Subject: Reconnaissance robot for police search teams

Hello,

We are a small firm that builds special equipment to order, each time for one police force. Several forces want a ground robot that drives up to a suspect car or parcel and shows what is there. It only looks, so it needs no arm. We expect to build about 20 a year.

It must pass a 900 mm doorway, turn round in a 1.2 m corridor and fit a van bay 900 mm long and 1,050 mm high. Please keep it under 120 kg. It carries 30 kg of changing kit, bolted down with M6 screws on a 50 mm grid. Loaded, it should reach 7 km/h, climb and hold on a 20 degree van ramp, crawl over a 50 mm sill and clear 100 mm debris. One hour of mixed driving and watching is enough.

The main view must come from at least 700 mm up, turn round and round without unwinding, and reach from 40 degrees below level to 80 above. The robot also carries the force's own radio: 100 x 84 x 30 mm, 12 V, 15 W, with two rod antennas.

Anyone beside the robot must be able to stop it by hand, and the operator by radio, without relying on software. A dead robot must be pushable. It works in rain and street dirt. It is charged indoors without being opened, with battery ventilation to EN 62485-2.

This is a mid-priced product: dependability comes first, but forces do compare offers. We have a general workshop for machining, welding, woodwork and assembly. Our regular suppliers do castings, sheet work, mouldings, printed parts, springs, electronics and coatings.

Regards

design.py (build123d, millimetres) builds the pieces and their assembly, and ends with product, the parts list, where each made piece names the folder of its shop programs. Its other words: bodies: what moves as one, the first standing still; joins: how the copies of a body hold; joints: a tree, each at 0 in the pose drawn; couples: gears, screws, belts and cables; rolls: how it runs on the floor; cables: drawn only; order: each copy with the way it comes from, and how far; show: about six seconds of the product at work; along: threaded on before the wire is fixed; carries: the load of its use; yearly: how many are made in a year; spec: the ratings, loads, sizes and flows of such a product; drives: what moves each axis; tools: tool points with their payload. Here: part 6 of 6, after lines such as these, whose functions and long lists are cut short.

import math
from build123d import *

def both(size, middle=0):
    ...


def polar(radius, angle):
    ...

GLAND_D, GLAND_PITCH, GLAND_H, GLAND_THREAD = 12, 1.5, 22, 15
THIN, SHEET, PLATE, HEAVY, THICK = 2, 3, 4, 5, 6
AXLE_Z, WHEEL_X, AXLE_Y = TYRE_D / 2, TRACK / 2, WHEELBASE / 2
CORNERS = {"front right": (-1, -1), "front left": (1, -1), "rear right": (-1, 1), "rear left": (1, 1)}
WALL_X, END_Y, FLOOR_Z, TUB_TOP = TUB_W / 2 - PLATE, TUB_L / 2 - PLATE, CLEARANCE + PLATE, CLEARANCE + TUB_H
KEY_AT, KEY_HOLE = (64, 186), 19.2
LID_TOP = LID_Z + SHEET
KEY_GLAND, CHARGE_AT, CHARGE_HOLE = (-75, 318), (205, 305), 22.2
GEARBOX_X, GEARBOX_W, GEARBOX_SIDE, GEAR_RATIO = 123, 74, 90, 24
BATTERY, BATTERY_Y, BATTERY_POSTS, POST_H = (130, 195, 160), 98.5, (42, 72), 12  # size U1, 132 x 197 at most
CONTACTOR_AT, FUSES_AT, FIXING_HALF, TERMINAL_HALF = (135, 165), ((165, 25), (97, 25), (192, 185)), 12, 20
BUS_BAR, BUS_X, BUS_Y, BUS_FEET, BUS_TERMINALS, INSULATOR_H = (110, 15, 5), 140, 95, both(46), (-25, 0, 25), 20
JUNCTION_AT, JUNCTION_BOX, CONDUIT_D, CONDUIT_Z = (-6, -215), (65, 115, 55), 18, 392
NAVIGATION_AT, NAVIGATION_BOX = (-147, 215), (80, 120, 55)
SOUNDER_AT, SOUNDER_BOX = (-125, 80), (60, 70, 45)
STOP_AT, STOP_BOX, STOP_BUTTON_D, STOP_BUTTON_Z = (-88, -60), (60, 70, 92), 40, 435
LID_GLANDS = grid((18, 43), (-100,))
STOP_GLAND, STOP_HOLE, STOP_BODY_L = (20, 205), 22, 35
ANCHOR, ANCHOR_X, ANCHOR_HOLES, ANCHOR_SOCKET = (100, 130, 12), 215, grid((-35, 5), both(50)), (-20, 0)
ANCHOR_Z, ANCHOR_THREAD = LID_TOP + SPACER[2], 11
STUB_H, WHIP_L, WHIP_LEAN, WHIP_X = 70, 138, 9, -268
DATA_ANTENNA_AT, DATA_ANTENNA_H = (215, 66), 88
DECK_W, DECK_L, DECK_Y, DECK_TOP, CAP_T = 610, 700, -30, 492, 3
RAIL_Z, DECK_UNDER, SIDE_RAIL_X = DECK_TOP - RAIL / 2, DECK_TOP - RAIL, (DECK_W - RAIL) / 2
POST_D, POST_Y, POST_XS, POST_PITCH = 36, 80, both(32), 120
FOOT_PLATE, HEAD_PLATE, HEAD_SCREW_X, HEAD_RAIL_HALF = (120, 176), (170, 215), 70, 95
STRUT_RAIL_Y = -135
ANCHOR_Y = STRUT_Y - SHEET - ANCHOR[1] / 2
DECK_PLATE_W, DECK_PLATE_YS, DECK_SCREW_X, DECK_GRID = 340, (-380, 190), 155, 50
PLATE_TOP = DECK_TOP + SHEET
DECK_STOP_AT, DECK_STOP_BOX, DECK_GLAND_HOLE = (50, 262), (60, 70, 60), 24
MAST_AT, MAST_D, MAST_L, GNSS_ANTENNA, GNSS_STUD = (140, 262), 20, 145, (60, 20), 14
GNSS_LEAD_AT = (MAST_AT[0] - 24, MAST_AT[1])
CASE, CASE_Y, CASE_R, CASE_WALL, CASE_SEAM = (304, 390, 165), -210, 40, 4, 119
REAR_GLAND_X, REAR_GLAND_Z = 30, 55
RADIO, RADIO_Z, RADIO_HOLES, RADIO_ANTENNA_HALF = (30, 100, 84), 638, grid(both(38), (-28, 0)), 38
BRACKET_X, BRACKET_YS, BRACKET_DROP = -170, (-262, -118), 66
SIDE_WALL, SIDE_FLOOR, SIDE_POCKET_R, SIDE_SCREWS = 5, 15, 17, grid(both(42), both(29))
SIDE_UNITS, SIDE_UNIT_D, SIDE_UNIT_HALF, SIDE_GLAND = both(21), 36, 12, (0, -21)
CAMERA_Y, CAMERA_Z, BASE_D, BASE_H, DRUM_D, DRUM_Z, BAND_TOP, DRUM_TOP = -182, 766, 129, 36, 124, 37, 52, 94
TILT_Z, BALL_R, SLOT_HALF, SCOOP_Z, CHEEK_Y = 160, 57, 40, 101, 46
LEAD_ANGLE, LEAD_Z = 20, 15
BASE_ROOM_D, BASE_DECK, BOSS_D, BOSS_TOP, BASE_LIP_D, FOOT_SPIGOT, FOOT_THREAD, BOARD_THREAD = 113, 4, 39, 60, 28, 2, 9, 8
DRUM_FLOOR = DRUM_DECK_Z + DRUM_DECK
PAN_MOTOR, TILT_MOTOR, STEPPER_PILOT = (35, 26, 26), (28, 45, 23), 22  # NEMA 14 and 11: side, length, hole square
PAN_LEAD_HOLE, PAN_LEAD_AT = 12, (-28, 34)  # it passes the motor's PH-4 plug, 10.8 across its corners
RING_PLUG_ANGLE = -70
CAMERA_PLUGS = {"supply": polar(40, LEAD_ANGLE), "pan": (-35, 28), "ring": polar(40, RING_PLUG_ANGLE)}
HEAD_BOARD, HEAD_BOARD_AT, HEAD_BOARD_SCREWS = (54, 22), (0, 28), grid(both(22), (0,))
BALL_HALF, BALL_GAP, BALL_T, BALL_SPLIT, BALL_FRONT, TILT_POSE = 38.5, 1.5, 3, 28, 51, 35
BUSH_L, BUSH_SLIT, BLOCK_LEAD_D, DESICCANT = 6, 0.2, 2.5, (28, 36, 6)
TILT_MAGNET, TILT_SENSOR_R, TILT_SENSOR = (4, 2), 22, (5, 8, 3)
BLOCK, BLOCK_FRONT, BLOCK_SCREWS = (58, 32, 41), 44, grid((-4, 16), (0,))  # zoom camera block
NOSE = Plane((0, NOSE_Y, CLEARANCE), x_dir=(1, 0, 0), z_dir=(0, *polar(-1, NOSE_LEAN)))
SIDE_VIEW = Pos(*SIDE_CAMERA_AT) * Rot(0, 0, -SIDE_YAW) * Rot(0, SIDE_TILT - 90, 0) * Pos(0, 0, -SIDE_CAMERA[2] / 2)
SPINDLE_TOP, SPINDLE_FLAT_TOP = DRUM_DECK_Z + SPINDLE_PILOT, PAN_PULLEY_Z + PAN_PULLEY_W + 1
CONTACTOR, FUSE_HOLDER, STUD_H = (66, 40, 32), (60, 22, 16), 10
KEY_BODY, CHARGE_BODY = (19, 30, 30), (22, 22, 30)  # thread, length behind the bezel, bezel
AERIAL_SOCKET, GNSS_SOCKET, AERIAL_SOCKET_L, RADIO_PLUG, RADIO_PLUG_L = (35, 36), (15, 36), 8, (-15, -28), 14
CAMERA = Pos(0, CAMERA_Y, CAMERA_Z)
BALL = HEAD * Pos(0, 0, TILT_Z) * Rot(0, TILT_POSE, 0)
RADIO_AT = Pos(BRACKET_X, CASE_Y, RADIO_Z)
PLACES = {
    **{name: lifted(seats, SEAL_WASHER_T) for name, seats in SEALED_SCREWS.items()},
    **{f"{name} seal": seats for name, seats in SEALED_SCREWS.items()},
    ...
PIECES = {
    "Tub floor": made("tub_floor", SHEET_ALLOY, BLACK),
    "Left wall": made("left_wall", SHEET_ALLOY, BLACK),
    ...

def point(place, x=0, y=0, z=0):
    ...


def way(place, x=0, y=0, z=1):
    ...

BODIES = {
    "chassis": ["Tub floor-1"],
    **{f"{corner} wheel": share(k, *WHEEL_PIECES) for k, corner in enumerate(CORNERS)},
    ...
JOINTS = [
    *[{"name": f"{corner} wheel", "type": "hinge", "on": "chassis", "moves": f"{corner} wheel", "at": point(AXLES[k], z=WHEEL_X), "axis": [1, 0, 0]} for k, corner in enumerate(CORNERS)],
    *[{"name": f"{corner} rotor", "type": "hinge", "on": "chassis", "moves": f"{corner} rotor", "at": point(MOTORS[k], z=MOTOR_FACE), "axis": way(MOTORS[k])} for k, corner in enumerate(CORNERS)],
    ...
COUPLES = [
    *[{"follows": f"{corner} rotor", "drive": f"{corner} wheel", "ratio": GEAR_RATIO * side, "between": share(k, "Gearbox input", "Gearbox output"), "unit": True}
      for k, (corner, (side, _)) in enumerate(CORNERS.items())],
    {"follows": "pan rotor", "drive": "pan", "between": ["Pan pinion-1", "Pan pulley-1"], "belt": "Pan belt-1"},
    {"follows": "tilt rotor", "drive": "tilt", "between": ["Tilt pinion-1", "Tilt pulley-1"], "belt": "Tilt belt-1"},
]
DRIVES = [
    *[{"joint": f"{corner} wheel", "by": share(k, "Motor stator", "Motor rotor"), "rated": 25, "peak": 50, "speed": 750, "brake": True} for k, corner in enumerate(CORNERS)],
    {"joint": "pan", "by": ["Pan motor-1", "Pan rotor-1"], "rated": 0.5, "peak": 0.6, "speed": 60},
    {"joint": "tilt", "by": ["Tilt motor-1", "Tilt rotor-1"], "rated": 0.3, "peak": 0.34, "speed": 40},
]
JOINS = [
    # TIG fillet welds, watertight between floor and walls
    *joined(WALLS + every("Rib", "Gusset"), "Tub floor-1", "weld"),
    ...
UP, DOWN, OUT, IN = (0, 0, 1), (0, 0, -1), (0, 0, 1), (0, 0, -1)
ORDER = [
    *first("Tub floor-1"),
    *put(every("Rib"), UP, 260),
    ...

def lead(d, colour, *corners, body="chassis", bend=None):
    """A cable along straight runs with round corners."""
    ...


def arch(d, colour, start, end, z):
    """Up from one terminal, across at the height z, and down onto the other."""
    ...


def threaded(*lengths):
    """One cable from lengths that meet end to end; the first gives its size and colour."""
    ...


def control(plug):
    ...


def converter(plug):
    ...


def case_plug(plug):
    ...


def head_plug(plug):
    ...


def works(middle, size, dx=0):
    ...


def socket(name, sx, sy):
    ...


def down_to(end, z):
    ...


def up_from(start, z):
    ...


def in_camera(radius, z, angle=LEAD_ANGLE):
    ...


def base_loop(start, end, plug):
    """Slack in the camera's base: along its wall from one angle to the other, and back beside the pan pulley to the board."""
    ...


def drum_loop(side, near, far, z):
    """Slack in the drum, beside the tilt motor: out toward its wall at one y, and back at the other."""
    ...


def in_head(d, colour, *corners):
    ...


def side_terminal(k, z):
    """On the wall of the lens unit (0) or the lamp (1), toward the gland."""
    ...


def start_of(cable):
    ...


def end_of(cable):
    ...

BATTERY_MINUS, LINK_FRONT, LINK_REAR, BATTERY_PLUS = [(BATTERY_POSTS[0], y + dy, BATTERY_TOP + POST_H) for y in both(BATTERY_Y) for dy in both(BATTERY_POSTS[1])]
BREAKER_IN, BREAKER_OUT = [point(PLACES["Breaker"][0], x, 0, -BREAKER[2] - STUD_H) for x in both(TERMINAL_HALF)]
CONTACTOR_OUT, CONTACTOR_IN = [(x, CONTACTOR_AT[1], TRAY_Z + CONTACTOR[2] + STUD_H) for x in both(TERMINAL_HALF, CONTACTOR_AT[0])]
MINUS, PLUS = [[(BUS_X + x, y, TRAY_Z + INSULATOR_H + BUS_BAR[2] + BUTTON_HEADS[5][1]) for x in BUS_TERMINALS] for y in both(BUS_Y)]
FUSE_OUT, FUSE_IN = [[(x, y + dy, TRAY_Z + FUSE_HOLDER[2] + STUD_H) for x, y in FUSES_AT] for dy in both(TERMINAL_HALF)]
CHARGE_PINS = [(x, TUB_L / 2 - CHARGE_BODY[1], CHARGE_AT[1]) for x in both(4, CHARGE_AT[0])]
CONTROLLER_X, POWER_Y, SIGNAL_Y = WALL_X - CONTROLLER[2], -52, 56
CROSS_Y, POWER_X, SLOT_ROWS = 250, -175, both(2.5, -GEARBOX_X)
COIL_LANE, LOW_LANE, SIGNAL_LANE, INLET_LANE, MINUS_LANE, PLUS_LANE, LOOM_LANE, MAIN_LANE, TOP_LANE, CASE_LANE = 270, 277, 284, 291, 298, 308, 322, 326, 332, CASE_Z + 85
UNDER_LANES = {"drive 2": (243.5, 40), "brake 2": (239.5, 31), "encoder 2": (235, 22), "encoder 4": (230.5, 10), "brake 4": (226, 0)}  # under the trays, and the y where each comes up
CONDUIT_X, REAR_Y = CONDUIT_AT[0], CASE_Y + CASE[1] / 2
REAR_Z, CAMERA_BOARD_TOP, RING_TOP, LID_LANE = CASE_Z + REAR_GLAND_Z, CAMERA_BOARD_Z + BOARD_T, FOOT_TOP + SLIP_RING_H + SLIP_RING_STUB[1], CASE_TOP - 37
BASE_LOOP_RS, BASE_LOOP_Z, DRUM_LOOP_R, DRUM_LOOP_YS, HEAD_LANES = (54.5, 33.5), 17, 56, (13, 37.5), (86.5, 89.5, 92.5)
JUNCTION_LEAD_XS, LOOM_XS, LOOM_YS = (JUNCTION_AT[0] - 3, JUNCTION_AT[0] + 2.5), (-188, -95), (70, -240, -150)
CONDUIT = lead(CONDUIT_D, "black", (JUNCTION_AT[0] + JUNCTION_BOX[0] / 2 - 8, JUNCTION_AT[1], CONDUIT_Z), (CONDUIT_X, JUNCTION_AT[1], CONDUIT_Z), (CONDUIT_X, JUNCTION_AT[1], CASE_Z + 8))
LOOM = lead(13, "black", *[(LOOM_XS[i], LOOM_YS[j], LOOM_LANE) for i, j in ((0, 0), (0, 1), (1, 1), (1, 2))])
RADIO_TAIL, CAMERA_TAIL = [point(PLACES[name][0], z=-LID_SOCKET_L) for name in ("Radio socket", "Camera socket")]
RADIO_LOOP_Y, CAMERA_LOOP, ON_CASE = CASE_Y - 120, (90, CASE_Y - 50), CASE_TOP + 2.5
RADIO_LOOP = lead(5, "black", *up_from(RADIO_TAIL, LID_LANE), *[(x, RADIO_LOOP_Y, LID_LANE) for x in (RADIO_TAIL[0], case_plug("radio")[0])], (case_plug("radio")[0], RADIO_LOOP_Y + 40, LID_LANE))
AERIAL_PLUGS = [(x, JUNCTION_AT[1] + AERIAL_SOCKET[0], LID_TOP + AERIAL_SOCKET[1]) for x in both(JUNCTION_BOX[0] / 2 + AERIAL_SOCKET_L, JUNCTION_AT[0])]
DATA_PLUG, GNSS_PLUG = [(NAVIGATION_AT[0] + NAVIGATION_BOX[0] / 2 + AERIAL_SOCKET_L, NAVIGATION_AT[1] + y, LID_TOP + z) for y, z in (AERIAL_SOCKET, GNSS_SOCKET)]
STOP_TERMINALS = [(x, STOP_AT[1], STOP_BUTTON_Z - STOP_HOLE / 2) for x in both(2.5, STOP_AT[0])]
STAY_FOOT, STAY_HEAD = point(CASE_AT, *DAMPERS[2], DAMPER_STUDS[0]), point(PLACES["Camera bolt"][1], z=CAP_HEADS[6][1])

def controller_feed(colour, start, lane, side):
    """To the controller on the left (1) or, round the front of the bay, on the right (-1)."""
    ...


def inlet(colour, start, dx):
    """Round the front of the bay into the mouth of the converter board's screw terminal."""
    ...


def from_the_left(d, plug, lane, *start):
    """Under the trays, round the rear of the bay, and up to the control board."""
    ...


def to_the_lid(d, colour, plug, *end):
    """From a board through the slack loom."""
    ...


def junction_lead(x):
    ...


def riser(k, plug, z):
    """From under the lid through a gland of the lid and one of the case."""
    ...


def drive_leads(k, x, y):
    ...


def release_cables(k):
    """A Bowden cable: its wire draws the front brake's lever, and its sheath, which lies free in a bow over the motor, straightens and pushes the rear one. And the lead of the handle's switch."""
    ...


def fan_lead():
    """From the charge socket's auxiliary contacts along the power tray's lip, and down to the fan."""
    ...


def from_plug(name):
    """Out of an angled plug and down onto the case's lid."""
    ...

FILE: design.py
def radio_lead():
    """Up the bracket's side and over the case's lid, so that it swings with the lid."""
    plug, bend = [point(RADIO_AT, RADIO_PLUG[0], RADIO[1] / 2 + RADIO_PLUG_L + y, RADIO_PLUG[1]) for y in (0, 19)]
    return lead(5, "black", *from_plug("Radio plug"), (BRACKET_X / 2, BRACKET_YS[1] + 10, ON_CASE + SHEET), (*bend[:2], ON_CASE + SHEET), bend, plug)


def supply_leads():
    """The camera's lead from its plug to the grommet, where the jacket ends; and its wires, which go on to the camera board."""
    plug = from_plug("Camera plug")
    jacket = lead(5, "black", *plug, (plug[-1][0], CAMERA_Y + 62, ON_CASE), in_camera(BASE_D / 2 + 13, LEAD_Z), in_camera(BASE_ROOM_D / 2 - 1, LEAD_Z))
    wires = lead(3, "black", end_of(jacket), in_camera(BASE_ROOM_D / 2 - 13, LEAD_Z), *base_loop(LEAD_ANGLE - 20, LEAD_ANGLE - 70, "supply"))
    return [jacket, threaded(jacket, wires) | {"d": wires["d"]}]


def ring_lead(plug, side):
    """From the slip ring up the spindle and out behind the tilt motor."""
    x, behind, z = 1.3 * side, TILT_MOTOR[1] - SLOT_HALF + 2.5, HEAD_LANES[0]
    return in_head(2.5, "grey", (x, 0, RING_TOP), (x, behind / 3, SPINDLE_TOP - 5), (x, behind, DRUM_FLOOR + 1), (x, behind, z), *drum_loop(side, behind, HEAD_BOARD_AT[1], z), *down_to(head_plug(plug), z))

def coil_lead(colour, x, z):
    """A twisted pair for one coil of the tilt motor."""
    plug = (x, *head_plug("motor")[1:])
    return in_head(2, colour, (x, TILT_MOTOR[1] - SLOT_HALF, z), (x, DRUM_LOOP_YS[0], z), *drum_loop(1, DRUM_LOOP_YS[0], plug[1], z), *down_to(plug, z))


def to_the_cheek(plug, x, z):
    """From the head board round a loop of slack to the foot of the idle cheek."""
    return *up_from(head_plug(plug), z), (-HEAD_BOARD[0] / 2, DRUM_LOOP_YS[0], z), *drum_loop(-1, *DRUM_LOOP_YS, z), (x, DRUM_LOOP_YS[1], z)


def camera_lead():
    """From the head board up the idle cheek and through the hollow trunnion, where it twists with the ball."""
    side = DRUM_D / 2 - 6
    cable = in_head(BLOCK_LEAD_D, "black", *to_the_cheek("block", -6, HEAD_LANES[2]), (-6, side, HEAD_LANES[2]), (-6, side, TILT_Z - 20), (0, side, TILT_Z), (0, BALL_HALF, TILT_Z))
    cable["through"].append(["ball", point(BALL, y=-BLOCK[1] / 2), way(BALL, 0, 1, 0)])
    return cable


# Rails
#   24 V, 150 A: two 12 V 35 Ah batteries in series, breaker (switched and reset from outside), contactor, plus bar; the minus bar is the return; 25 mm2 leads.
#   24 V, 80 A a side: plus bar, fuse, 10 mm2 leads, dual controller (2 x 32 A, 64 A peak); 4 mm2 pairs to the two motors (21 A rated, 42 A peak for seconds).
#   24 V, 20 A: breaker, small fuse, 2.5 mm2 leads to the charge socket and to the converter board, whose 7.5 A and 3 A fuses feed the rest.
#   12 V, 3 x 2.5 A from the converter board, behind a relay that the key switch pulls in, through the conduit to the case board, which has a plug for each load:
#     radio; encoder, switch, link converter, navigation unit and side camera; pan-tilt camera.
#   12 V and 5 V, 0.5 A each, made on the control board behind the key switch: receiver and sounder; controller and encoders.
#   24 V, 0.1 A from the charger, through the charge socket's auxiliary contacts: the fan. The charger gives no current without the fan's run signal.
#   Every converter on the 24 V takes 60 V or more; the surge diode clamps at 53 V.
# Stop chain, all in series and without firmware: key switch, the stop buttons on the lid and on the deck, the radio stop receiver's safety relay, the switches of both release handles.
#   It feeds the contactor's coil, the four brakes and the motor controllers' enable inputs. The contactor's auxiliary contact shows a welded main contact.
# Loads
#   Wheel motors: the controller on their side, commanded by the control board's plugs "drive 1" and "drive 2".
#   Brakes (0.4 A each) and contactor coil (0.3 A): a MOSFET each on the control board, fed by the stop chain. Without power, a handle for each side lifts the brakes.
#   Encoders: 5 V inputs of the control board. Sounder: a MOSFET output. Radio stop receiver: plug "receiver", with the stub and whip antennas.
#   Pan stepper: camera board. Tilt stepper, tilt sensor and camera block: camera board, slip ring, head board. Pan sensor: on the camera board.
#   Navigation unit: one coaxial lead to the GNSS antenna, which it feeds with 5 V, and one to the data antenna, which takes the corrections.
#   Data: radio, switch, link converter, then RS-485 over the case board to control board, navigation unit and camera board. Video: case board, encoder, switch.
# The five leads to the lid lie in a loom with 0.5 m of slack, so that the lid is set down before they are unplugged. Lugs, plugs and cable ties are not drawn
# Under the case's lid, the leads of both sockets lie in loops that let it open to its stay. Each lead that joins two groups of the camera has 70 or more of slack for plugging it in.
CABLES = [
    lead(9, "red", *up_from(BATTERY_PLUS, MAIN_LANE), (BATTERY_PLUS[0], BREAKER_IN[1], MAIN_LANE), BREAKER_IN),
    lead(9, "red", LINK_FRONT, (BATTERY_POSTS[0], 0, PLUS_LANE), LINK_REAR),
    arch(9, "black", BATTERY_MINUS, MINUS[0], MAIN_LANE),
    lead(9, "red", BREAKER_OUT, (BREAKER_OUT[0], BREAKER_OUT[1] - 30, BREAKER_OUT[2]), CONTACTOR_IN),
    arch(9, "red", CONTACTOR_OUT, PLUS[0], MAIN_LANE),
    lead(4, "red", BREAKER_OUT, *down_to(FUSE_IN[2], BREAKER_OUT[2])),
    arch(6, "red", PLUS[2], FUSE_IN[0], PLUS_LANE),
    arch(6, "red", PLUS[1], FUSE_IN[1], PLUS_LANE),
    *[controller_feed("red", stud, PLUS_LANE, side) for side, stud in zip((1, -1), FUSE_OUT)],
    *[controller_feed("black", bar, MINUS_LANE, side) for side, bar in ((1, MINUS[2]), (-1, MINUS[1]))],
    *[cable for k, (x, y) in enumerate(CORNERS.values()) for cable in drive_leads(k, x, y)],
    *[cable for k in range(2) for cable in release_cables(k)],
    lead(3, "grey", *up_from(control("drive 1"), SIGNAL_LANE), (control("drive 1")[0], SIGNAL_Y, SIGNAL_LANE), (-CONTROLLER_X, SIGNAL_Y, SIGNAL_LANE)),
    from_the_left(3, "drive 2", SIGNAL_LANE, (CONTROLLER_X, SIGNAL_Y, SIGNAL_LANE), (BUS_X, SIGNAL_Y, SIGNAL_LANE), (GEARBOX_X, UNDER_LANES["drive 2"][1], SIGNAL_LANE)),
    lead(3, "grey", (CONTACTOR_AT[0], CONTACTOR_AT[1] + CONTACTOR[1] / 2, COIL_LANE), (CONTACTOR_AT[0], CROSS_Y, COIL_LANE), (control("coil")[0], CROSS_Y, COIL_LANE), *down_to(control("coil"), COIL_LANE)),
    lead(4, "grey", *up_from(control("key"), PLUS_LANE), (KEY_GLAND[0], 0, PLUS_LANE), (KEY_GLAND[0], -AXLE_Y, KEY_GLAND[1]), (KEY_GLAND[0], -END_Y - 45, KEY_GLAND[1]),
         point(NOSE.location, *KEY_AT, -KEY_BODY[1] - 30), point(NOSE.location, *KEY_AT, -KEY_BODY[1])),
    inlet("red", FUSE_OUT[2], -2.5),
    inlet("black", MINUS[1], 2.5),
    arch(5, "grey", converter("control"), control("supply"), MINUS_LANE),
    lead(4, "red", CHARGE_PINS[0], (CHARGE_PINS[0][0], FUSE_IN[2][1], CHARGE_AT[1]), *down_to(FUSE_OUT[2], CHARGE_AT[1])),
    lead(4, "black", CHARGE_PINS[1], (CHARGE_PINS[1][0], FUSE_OUT[2][1], CHARGE_AT[1]), *down_to(MINUS[2], LOOM_LANE)),
    fan_lead(),
    LOOM,
    to_the_lid(4, "grey", up_from(control("stop"), LOOM_LANE), (LOOM_XS[1], LOOM_YS[2] + 40, LOOM_LANE), *down_to(STOP_TERMINALS[0], LOOM_LANE)),
    lead(4, "grey", *up_from(STOP_TERMINALS[1], MAIN_LANE), (*STOP_GLAND, MAIN_LANE), (*STOP_GLAND, LID_TOP + 35), (*DECK_STOP_AT, DECK_UNDER - 8), point(PLACES["Deck stop button"][0], z=-STOP_BODY_L)),
    to_the_lid(4, "grey", up_from(control("receiver"), LOOM_LANE), *junction_lead(JUNCTION_LEAD_XS[0]), works(JUNCTION_AT, JUNCTION_BOX, -3)),
    to_the_lid(3, "grey", up_from(control("sounder"), LOOM_LANE), (LOOM_XS[1], LOOM_YS[2] + 20, LOOM_LANE), (SOUNDER_AT[0], STOP_AT[1], TOP_LANE), *down_to(works(SOUNDER_AT, SOUNDER_BOX), TOP_LANE)),
    to_the_lid(6, "black", up_from(control("link"), LOOM_LANE), (LOOM_XS[1], LID_GLANDS[0][1], LOOM_LANE), *riser(0, "link", MAIN_LANE)),
    CONDUIT,
    threaded(to_the_lid(5, "grey", (*up_from(converter("case"), LOOM_LANE), (converter("case")[0], LOOM_YS[0] + 40, LOOM_LANE)), *junction_lead(JUNCTION_LEAD_XS[1]),
                        (JUNCTION_LEAD_XS[1], JUNCTION_AT[1], CONDUIT_Z), start_of(CONDUIT)), CONDUIT, arch(5, "grey", end_of(CONDUIT), case_plug("supply"), CASE_LANE)),
    lead(6, "black", *up_from(works(NAVIGATION_AT, NAVIGATION_BOX), TOP_LANE), *riser(1, "navigation", TOP_LANE)),
    lead(3, "black", point(PLACES["Stub antenna"][0], -7, 0, 3), (ANCHOR_X - 60, ANCHOR_Y, ANCHOR_Z + 16), (CONDUIT_X - 10, *AERIAL_PLUGS[1][1:]), AERIAL_PLUGS[1]),
    lead(3, "black", (WHIP_X, STRUT_RAIL_Y + 6, DECK_TOP + 4), (WHIP_X, STRUT_RAIL_Y + 28, DECK_TOP + 4), (WHIP_X + 20, STRUT_RAIL_Y + 28, DECK_UNDER - 8), (-DECK_PLATE_W / 2, STRUT_RAIL_Y, DECK_UNDER - 8),
         (STOP_AT[0], *AERIAL_PLUGS[0][1:]), AERIAL_PLUGS[0]),
    lead(3, "black", *[point(PLACES["Data antenna"][0], *spot) for spot in ((7, 0, 3), (25, -3, 3), (25, -8, 42), (-5, -12, 42), (-40, -12, 3))],
         (DATA_ANTENNA_AT[0] - 70, DATA_ANTENNA_AT[1], LID_TOP + 4), (FOOT_PLATE[0], DATA_PLUG[1], LID_TOP + 4), (DATA_PLUG[0] + 40, *DATA_PLUG[1:]), DATA_PLUG),
    lead(3, "black", *up_from((*GNSS_LEAD_AT, PLATE_TOP + MAST_L), LID_TOP + 50), (MAST_AT[0] - 50, GNSS_PLUG[1], LID_TOP + 4), (0, GNSS_PLUG[1], LID_TOP + 4), (GNSS_PLUG[0] + 40, *GNSS_PLUG[1:]), GNSS_PLUG),
    arch(4, "grey", case_plug("encoder"), socket("Video encoder", 1, 1), CASE_LANE - 10),
    arch(4, "grey", case_plug("switch"), socket("Network switch", 1, 1), CASE_LANE - 20),
    arch(4, "grey", case_plug("converter"), socket("Link converter", 1, 1), REAR_Z),
    arch(4, "blue", socket("Video encoder", -1, 1), socket("Network switch", -1, -1), REAR_Z),
    arch(4, "blue", socket("Link converter", -1, -1), socket("Network switch", 1, -1), REAR_Z),
    radio_lead(),
    *[threaded(RADIO_LOOP, lead(5, "black", end_of(RADIO_LOOP), *down_to(end, LID_LANE))) for end in (socket("Network switch", -1, 1), case_plug("radio"))],
    lead(5, "black", side_terminal(0, 27), point(SIDE_VIEW, *SIDE_GLAND, SIDE_FLOOR + 5), point(SIDE_VIEW, *SIDE_GLAND, -GLAND_H - 25), (REAR_GLAND_X, REAR_Y + 65, REAR_Z), (REAR_GLAND_X, REAR_Y - 70, REAR_Z),
         *down_to(case_plug("side camera"), REAR_Z)),
    lead(3, "grey", side_terminal(0, 17), side_terminal(1, 17)),
    *supply_leads(),
    lead(5, "black", *up_from(CAMERA_TAIL, LID_LANE), (CAMERA_LOOP[0], CAMERA_TAIL[1] - 50, LID_LANE), (*CAMERA_LOOP, LID_LANE), (case_plug("camera")[0], CAMERA_LOOP[1], LID_LANE),
         *down_to(case_plug("camera"), LID_LANE)),
    # A cord holds the case's lid when it is swung open with the camera on it.
    lead(3, "black", *up_from(STAY_FOOT, CASE_LANE + 14), (STAY_FOOT[0], CASE_Y - 40, CASE_LANE + 14), (STAY_HEAD[0], CASE_Y - 40, CASE_LANE + 14), *down_to(STAY_HEAD, CASE_LANE + 14)) | {"finish": "black nylon cord"},
    lead(3, "grey", *[point(CAMERA, PAN_LEAD_AT[0], y, z) for y, z in ((PAN_MOTOR[0] / 2, BASE_H + 18), (PAN_LEAD_AT[1], BASE_H + 18), (PAN_LEAD_AT[1], BASE_LOOP_Z))], *base_loop(130, 80, "pan")),
    lead(2.5, "grey", point(CAMERA, *polar(6.2, RING_PLUG_ANGLE), CAMERA_BOARD_TOP + 3), point(CAMERA, *CAMERA_PLUGS["ring"], CAMERA_BOARD_TOP + 1.5)),
    ring_lead("ring 1", 1),
    ring_lead("ring 2", -1),
    *[coil_lead(*pair) for pair in zip(("red", "blue"), both(1.25, head_plug("motor")[0]), HEAD_LANES[:0:-1])],
    in_head(1.5, "grey", *to_the_cheek("sensor", 0, HEAD_LANES[1]), (0, CHEEK_Y + 5, HEAD_LANES[1]), (0, CHEEK_Y + 5, TILT_Z - TILT_SENSOR_R), (0, CHEEK_Y - 1.5, TILT_Z - TILT_SENSOR_R)),
    camera_lead(),
]

product = {
    "name": "Four-wheel reconnaissance robot",
    "yearly": 20,
    "pieces": PIECES,
    "bodies": BODIES,
    "joins": JOINS,
    "joints": JOINTS,
    "couples": COUPLES,
    "drives": DRIVES,
    "tools": [{"on": "Deck plate-1", "at": [0, POST_Y, PLATE_TOP], "payload_kg": 30}],
    "rolls": {"along": [0, -1, 0], "wheels": [[f"{corner} wheel", f"Tyre-{k + 1}"] for k, corner in enumerate(CORNERS)]},
    "carries": [{"on": ["Deck plate-1"], "newtons": 300}],
    "cables": CABLES,
    "order": ORDER,
    "show": [
        {"move": {"roll": 900, "tilt": TILT_POSE, "pan": 75}, "seconds": 2},
        {"move": {"pan": -15, "tilt": TILT_POSE + 50}, "seconds": 2.3},
        {"move": {"roll": 0, "pan": 40, "tilt": TILT_POSE}, "seconds": 2},
    ],
    "spec": {"grams": 91000, "size": [None, None, CAMERA_Z + TILT_Z + BALL_R], "volts": 24,
             "loads": [{"on": "Tub floor-1", "newtons": 2200, "way": list(DOWN)}, *[{"joint": f"{corner} wheel", "newton_metres": 50} for corner in CORNERS]]},
}
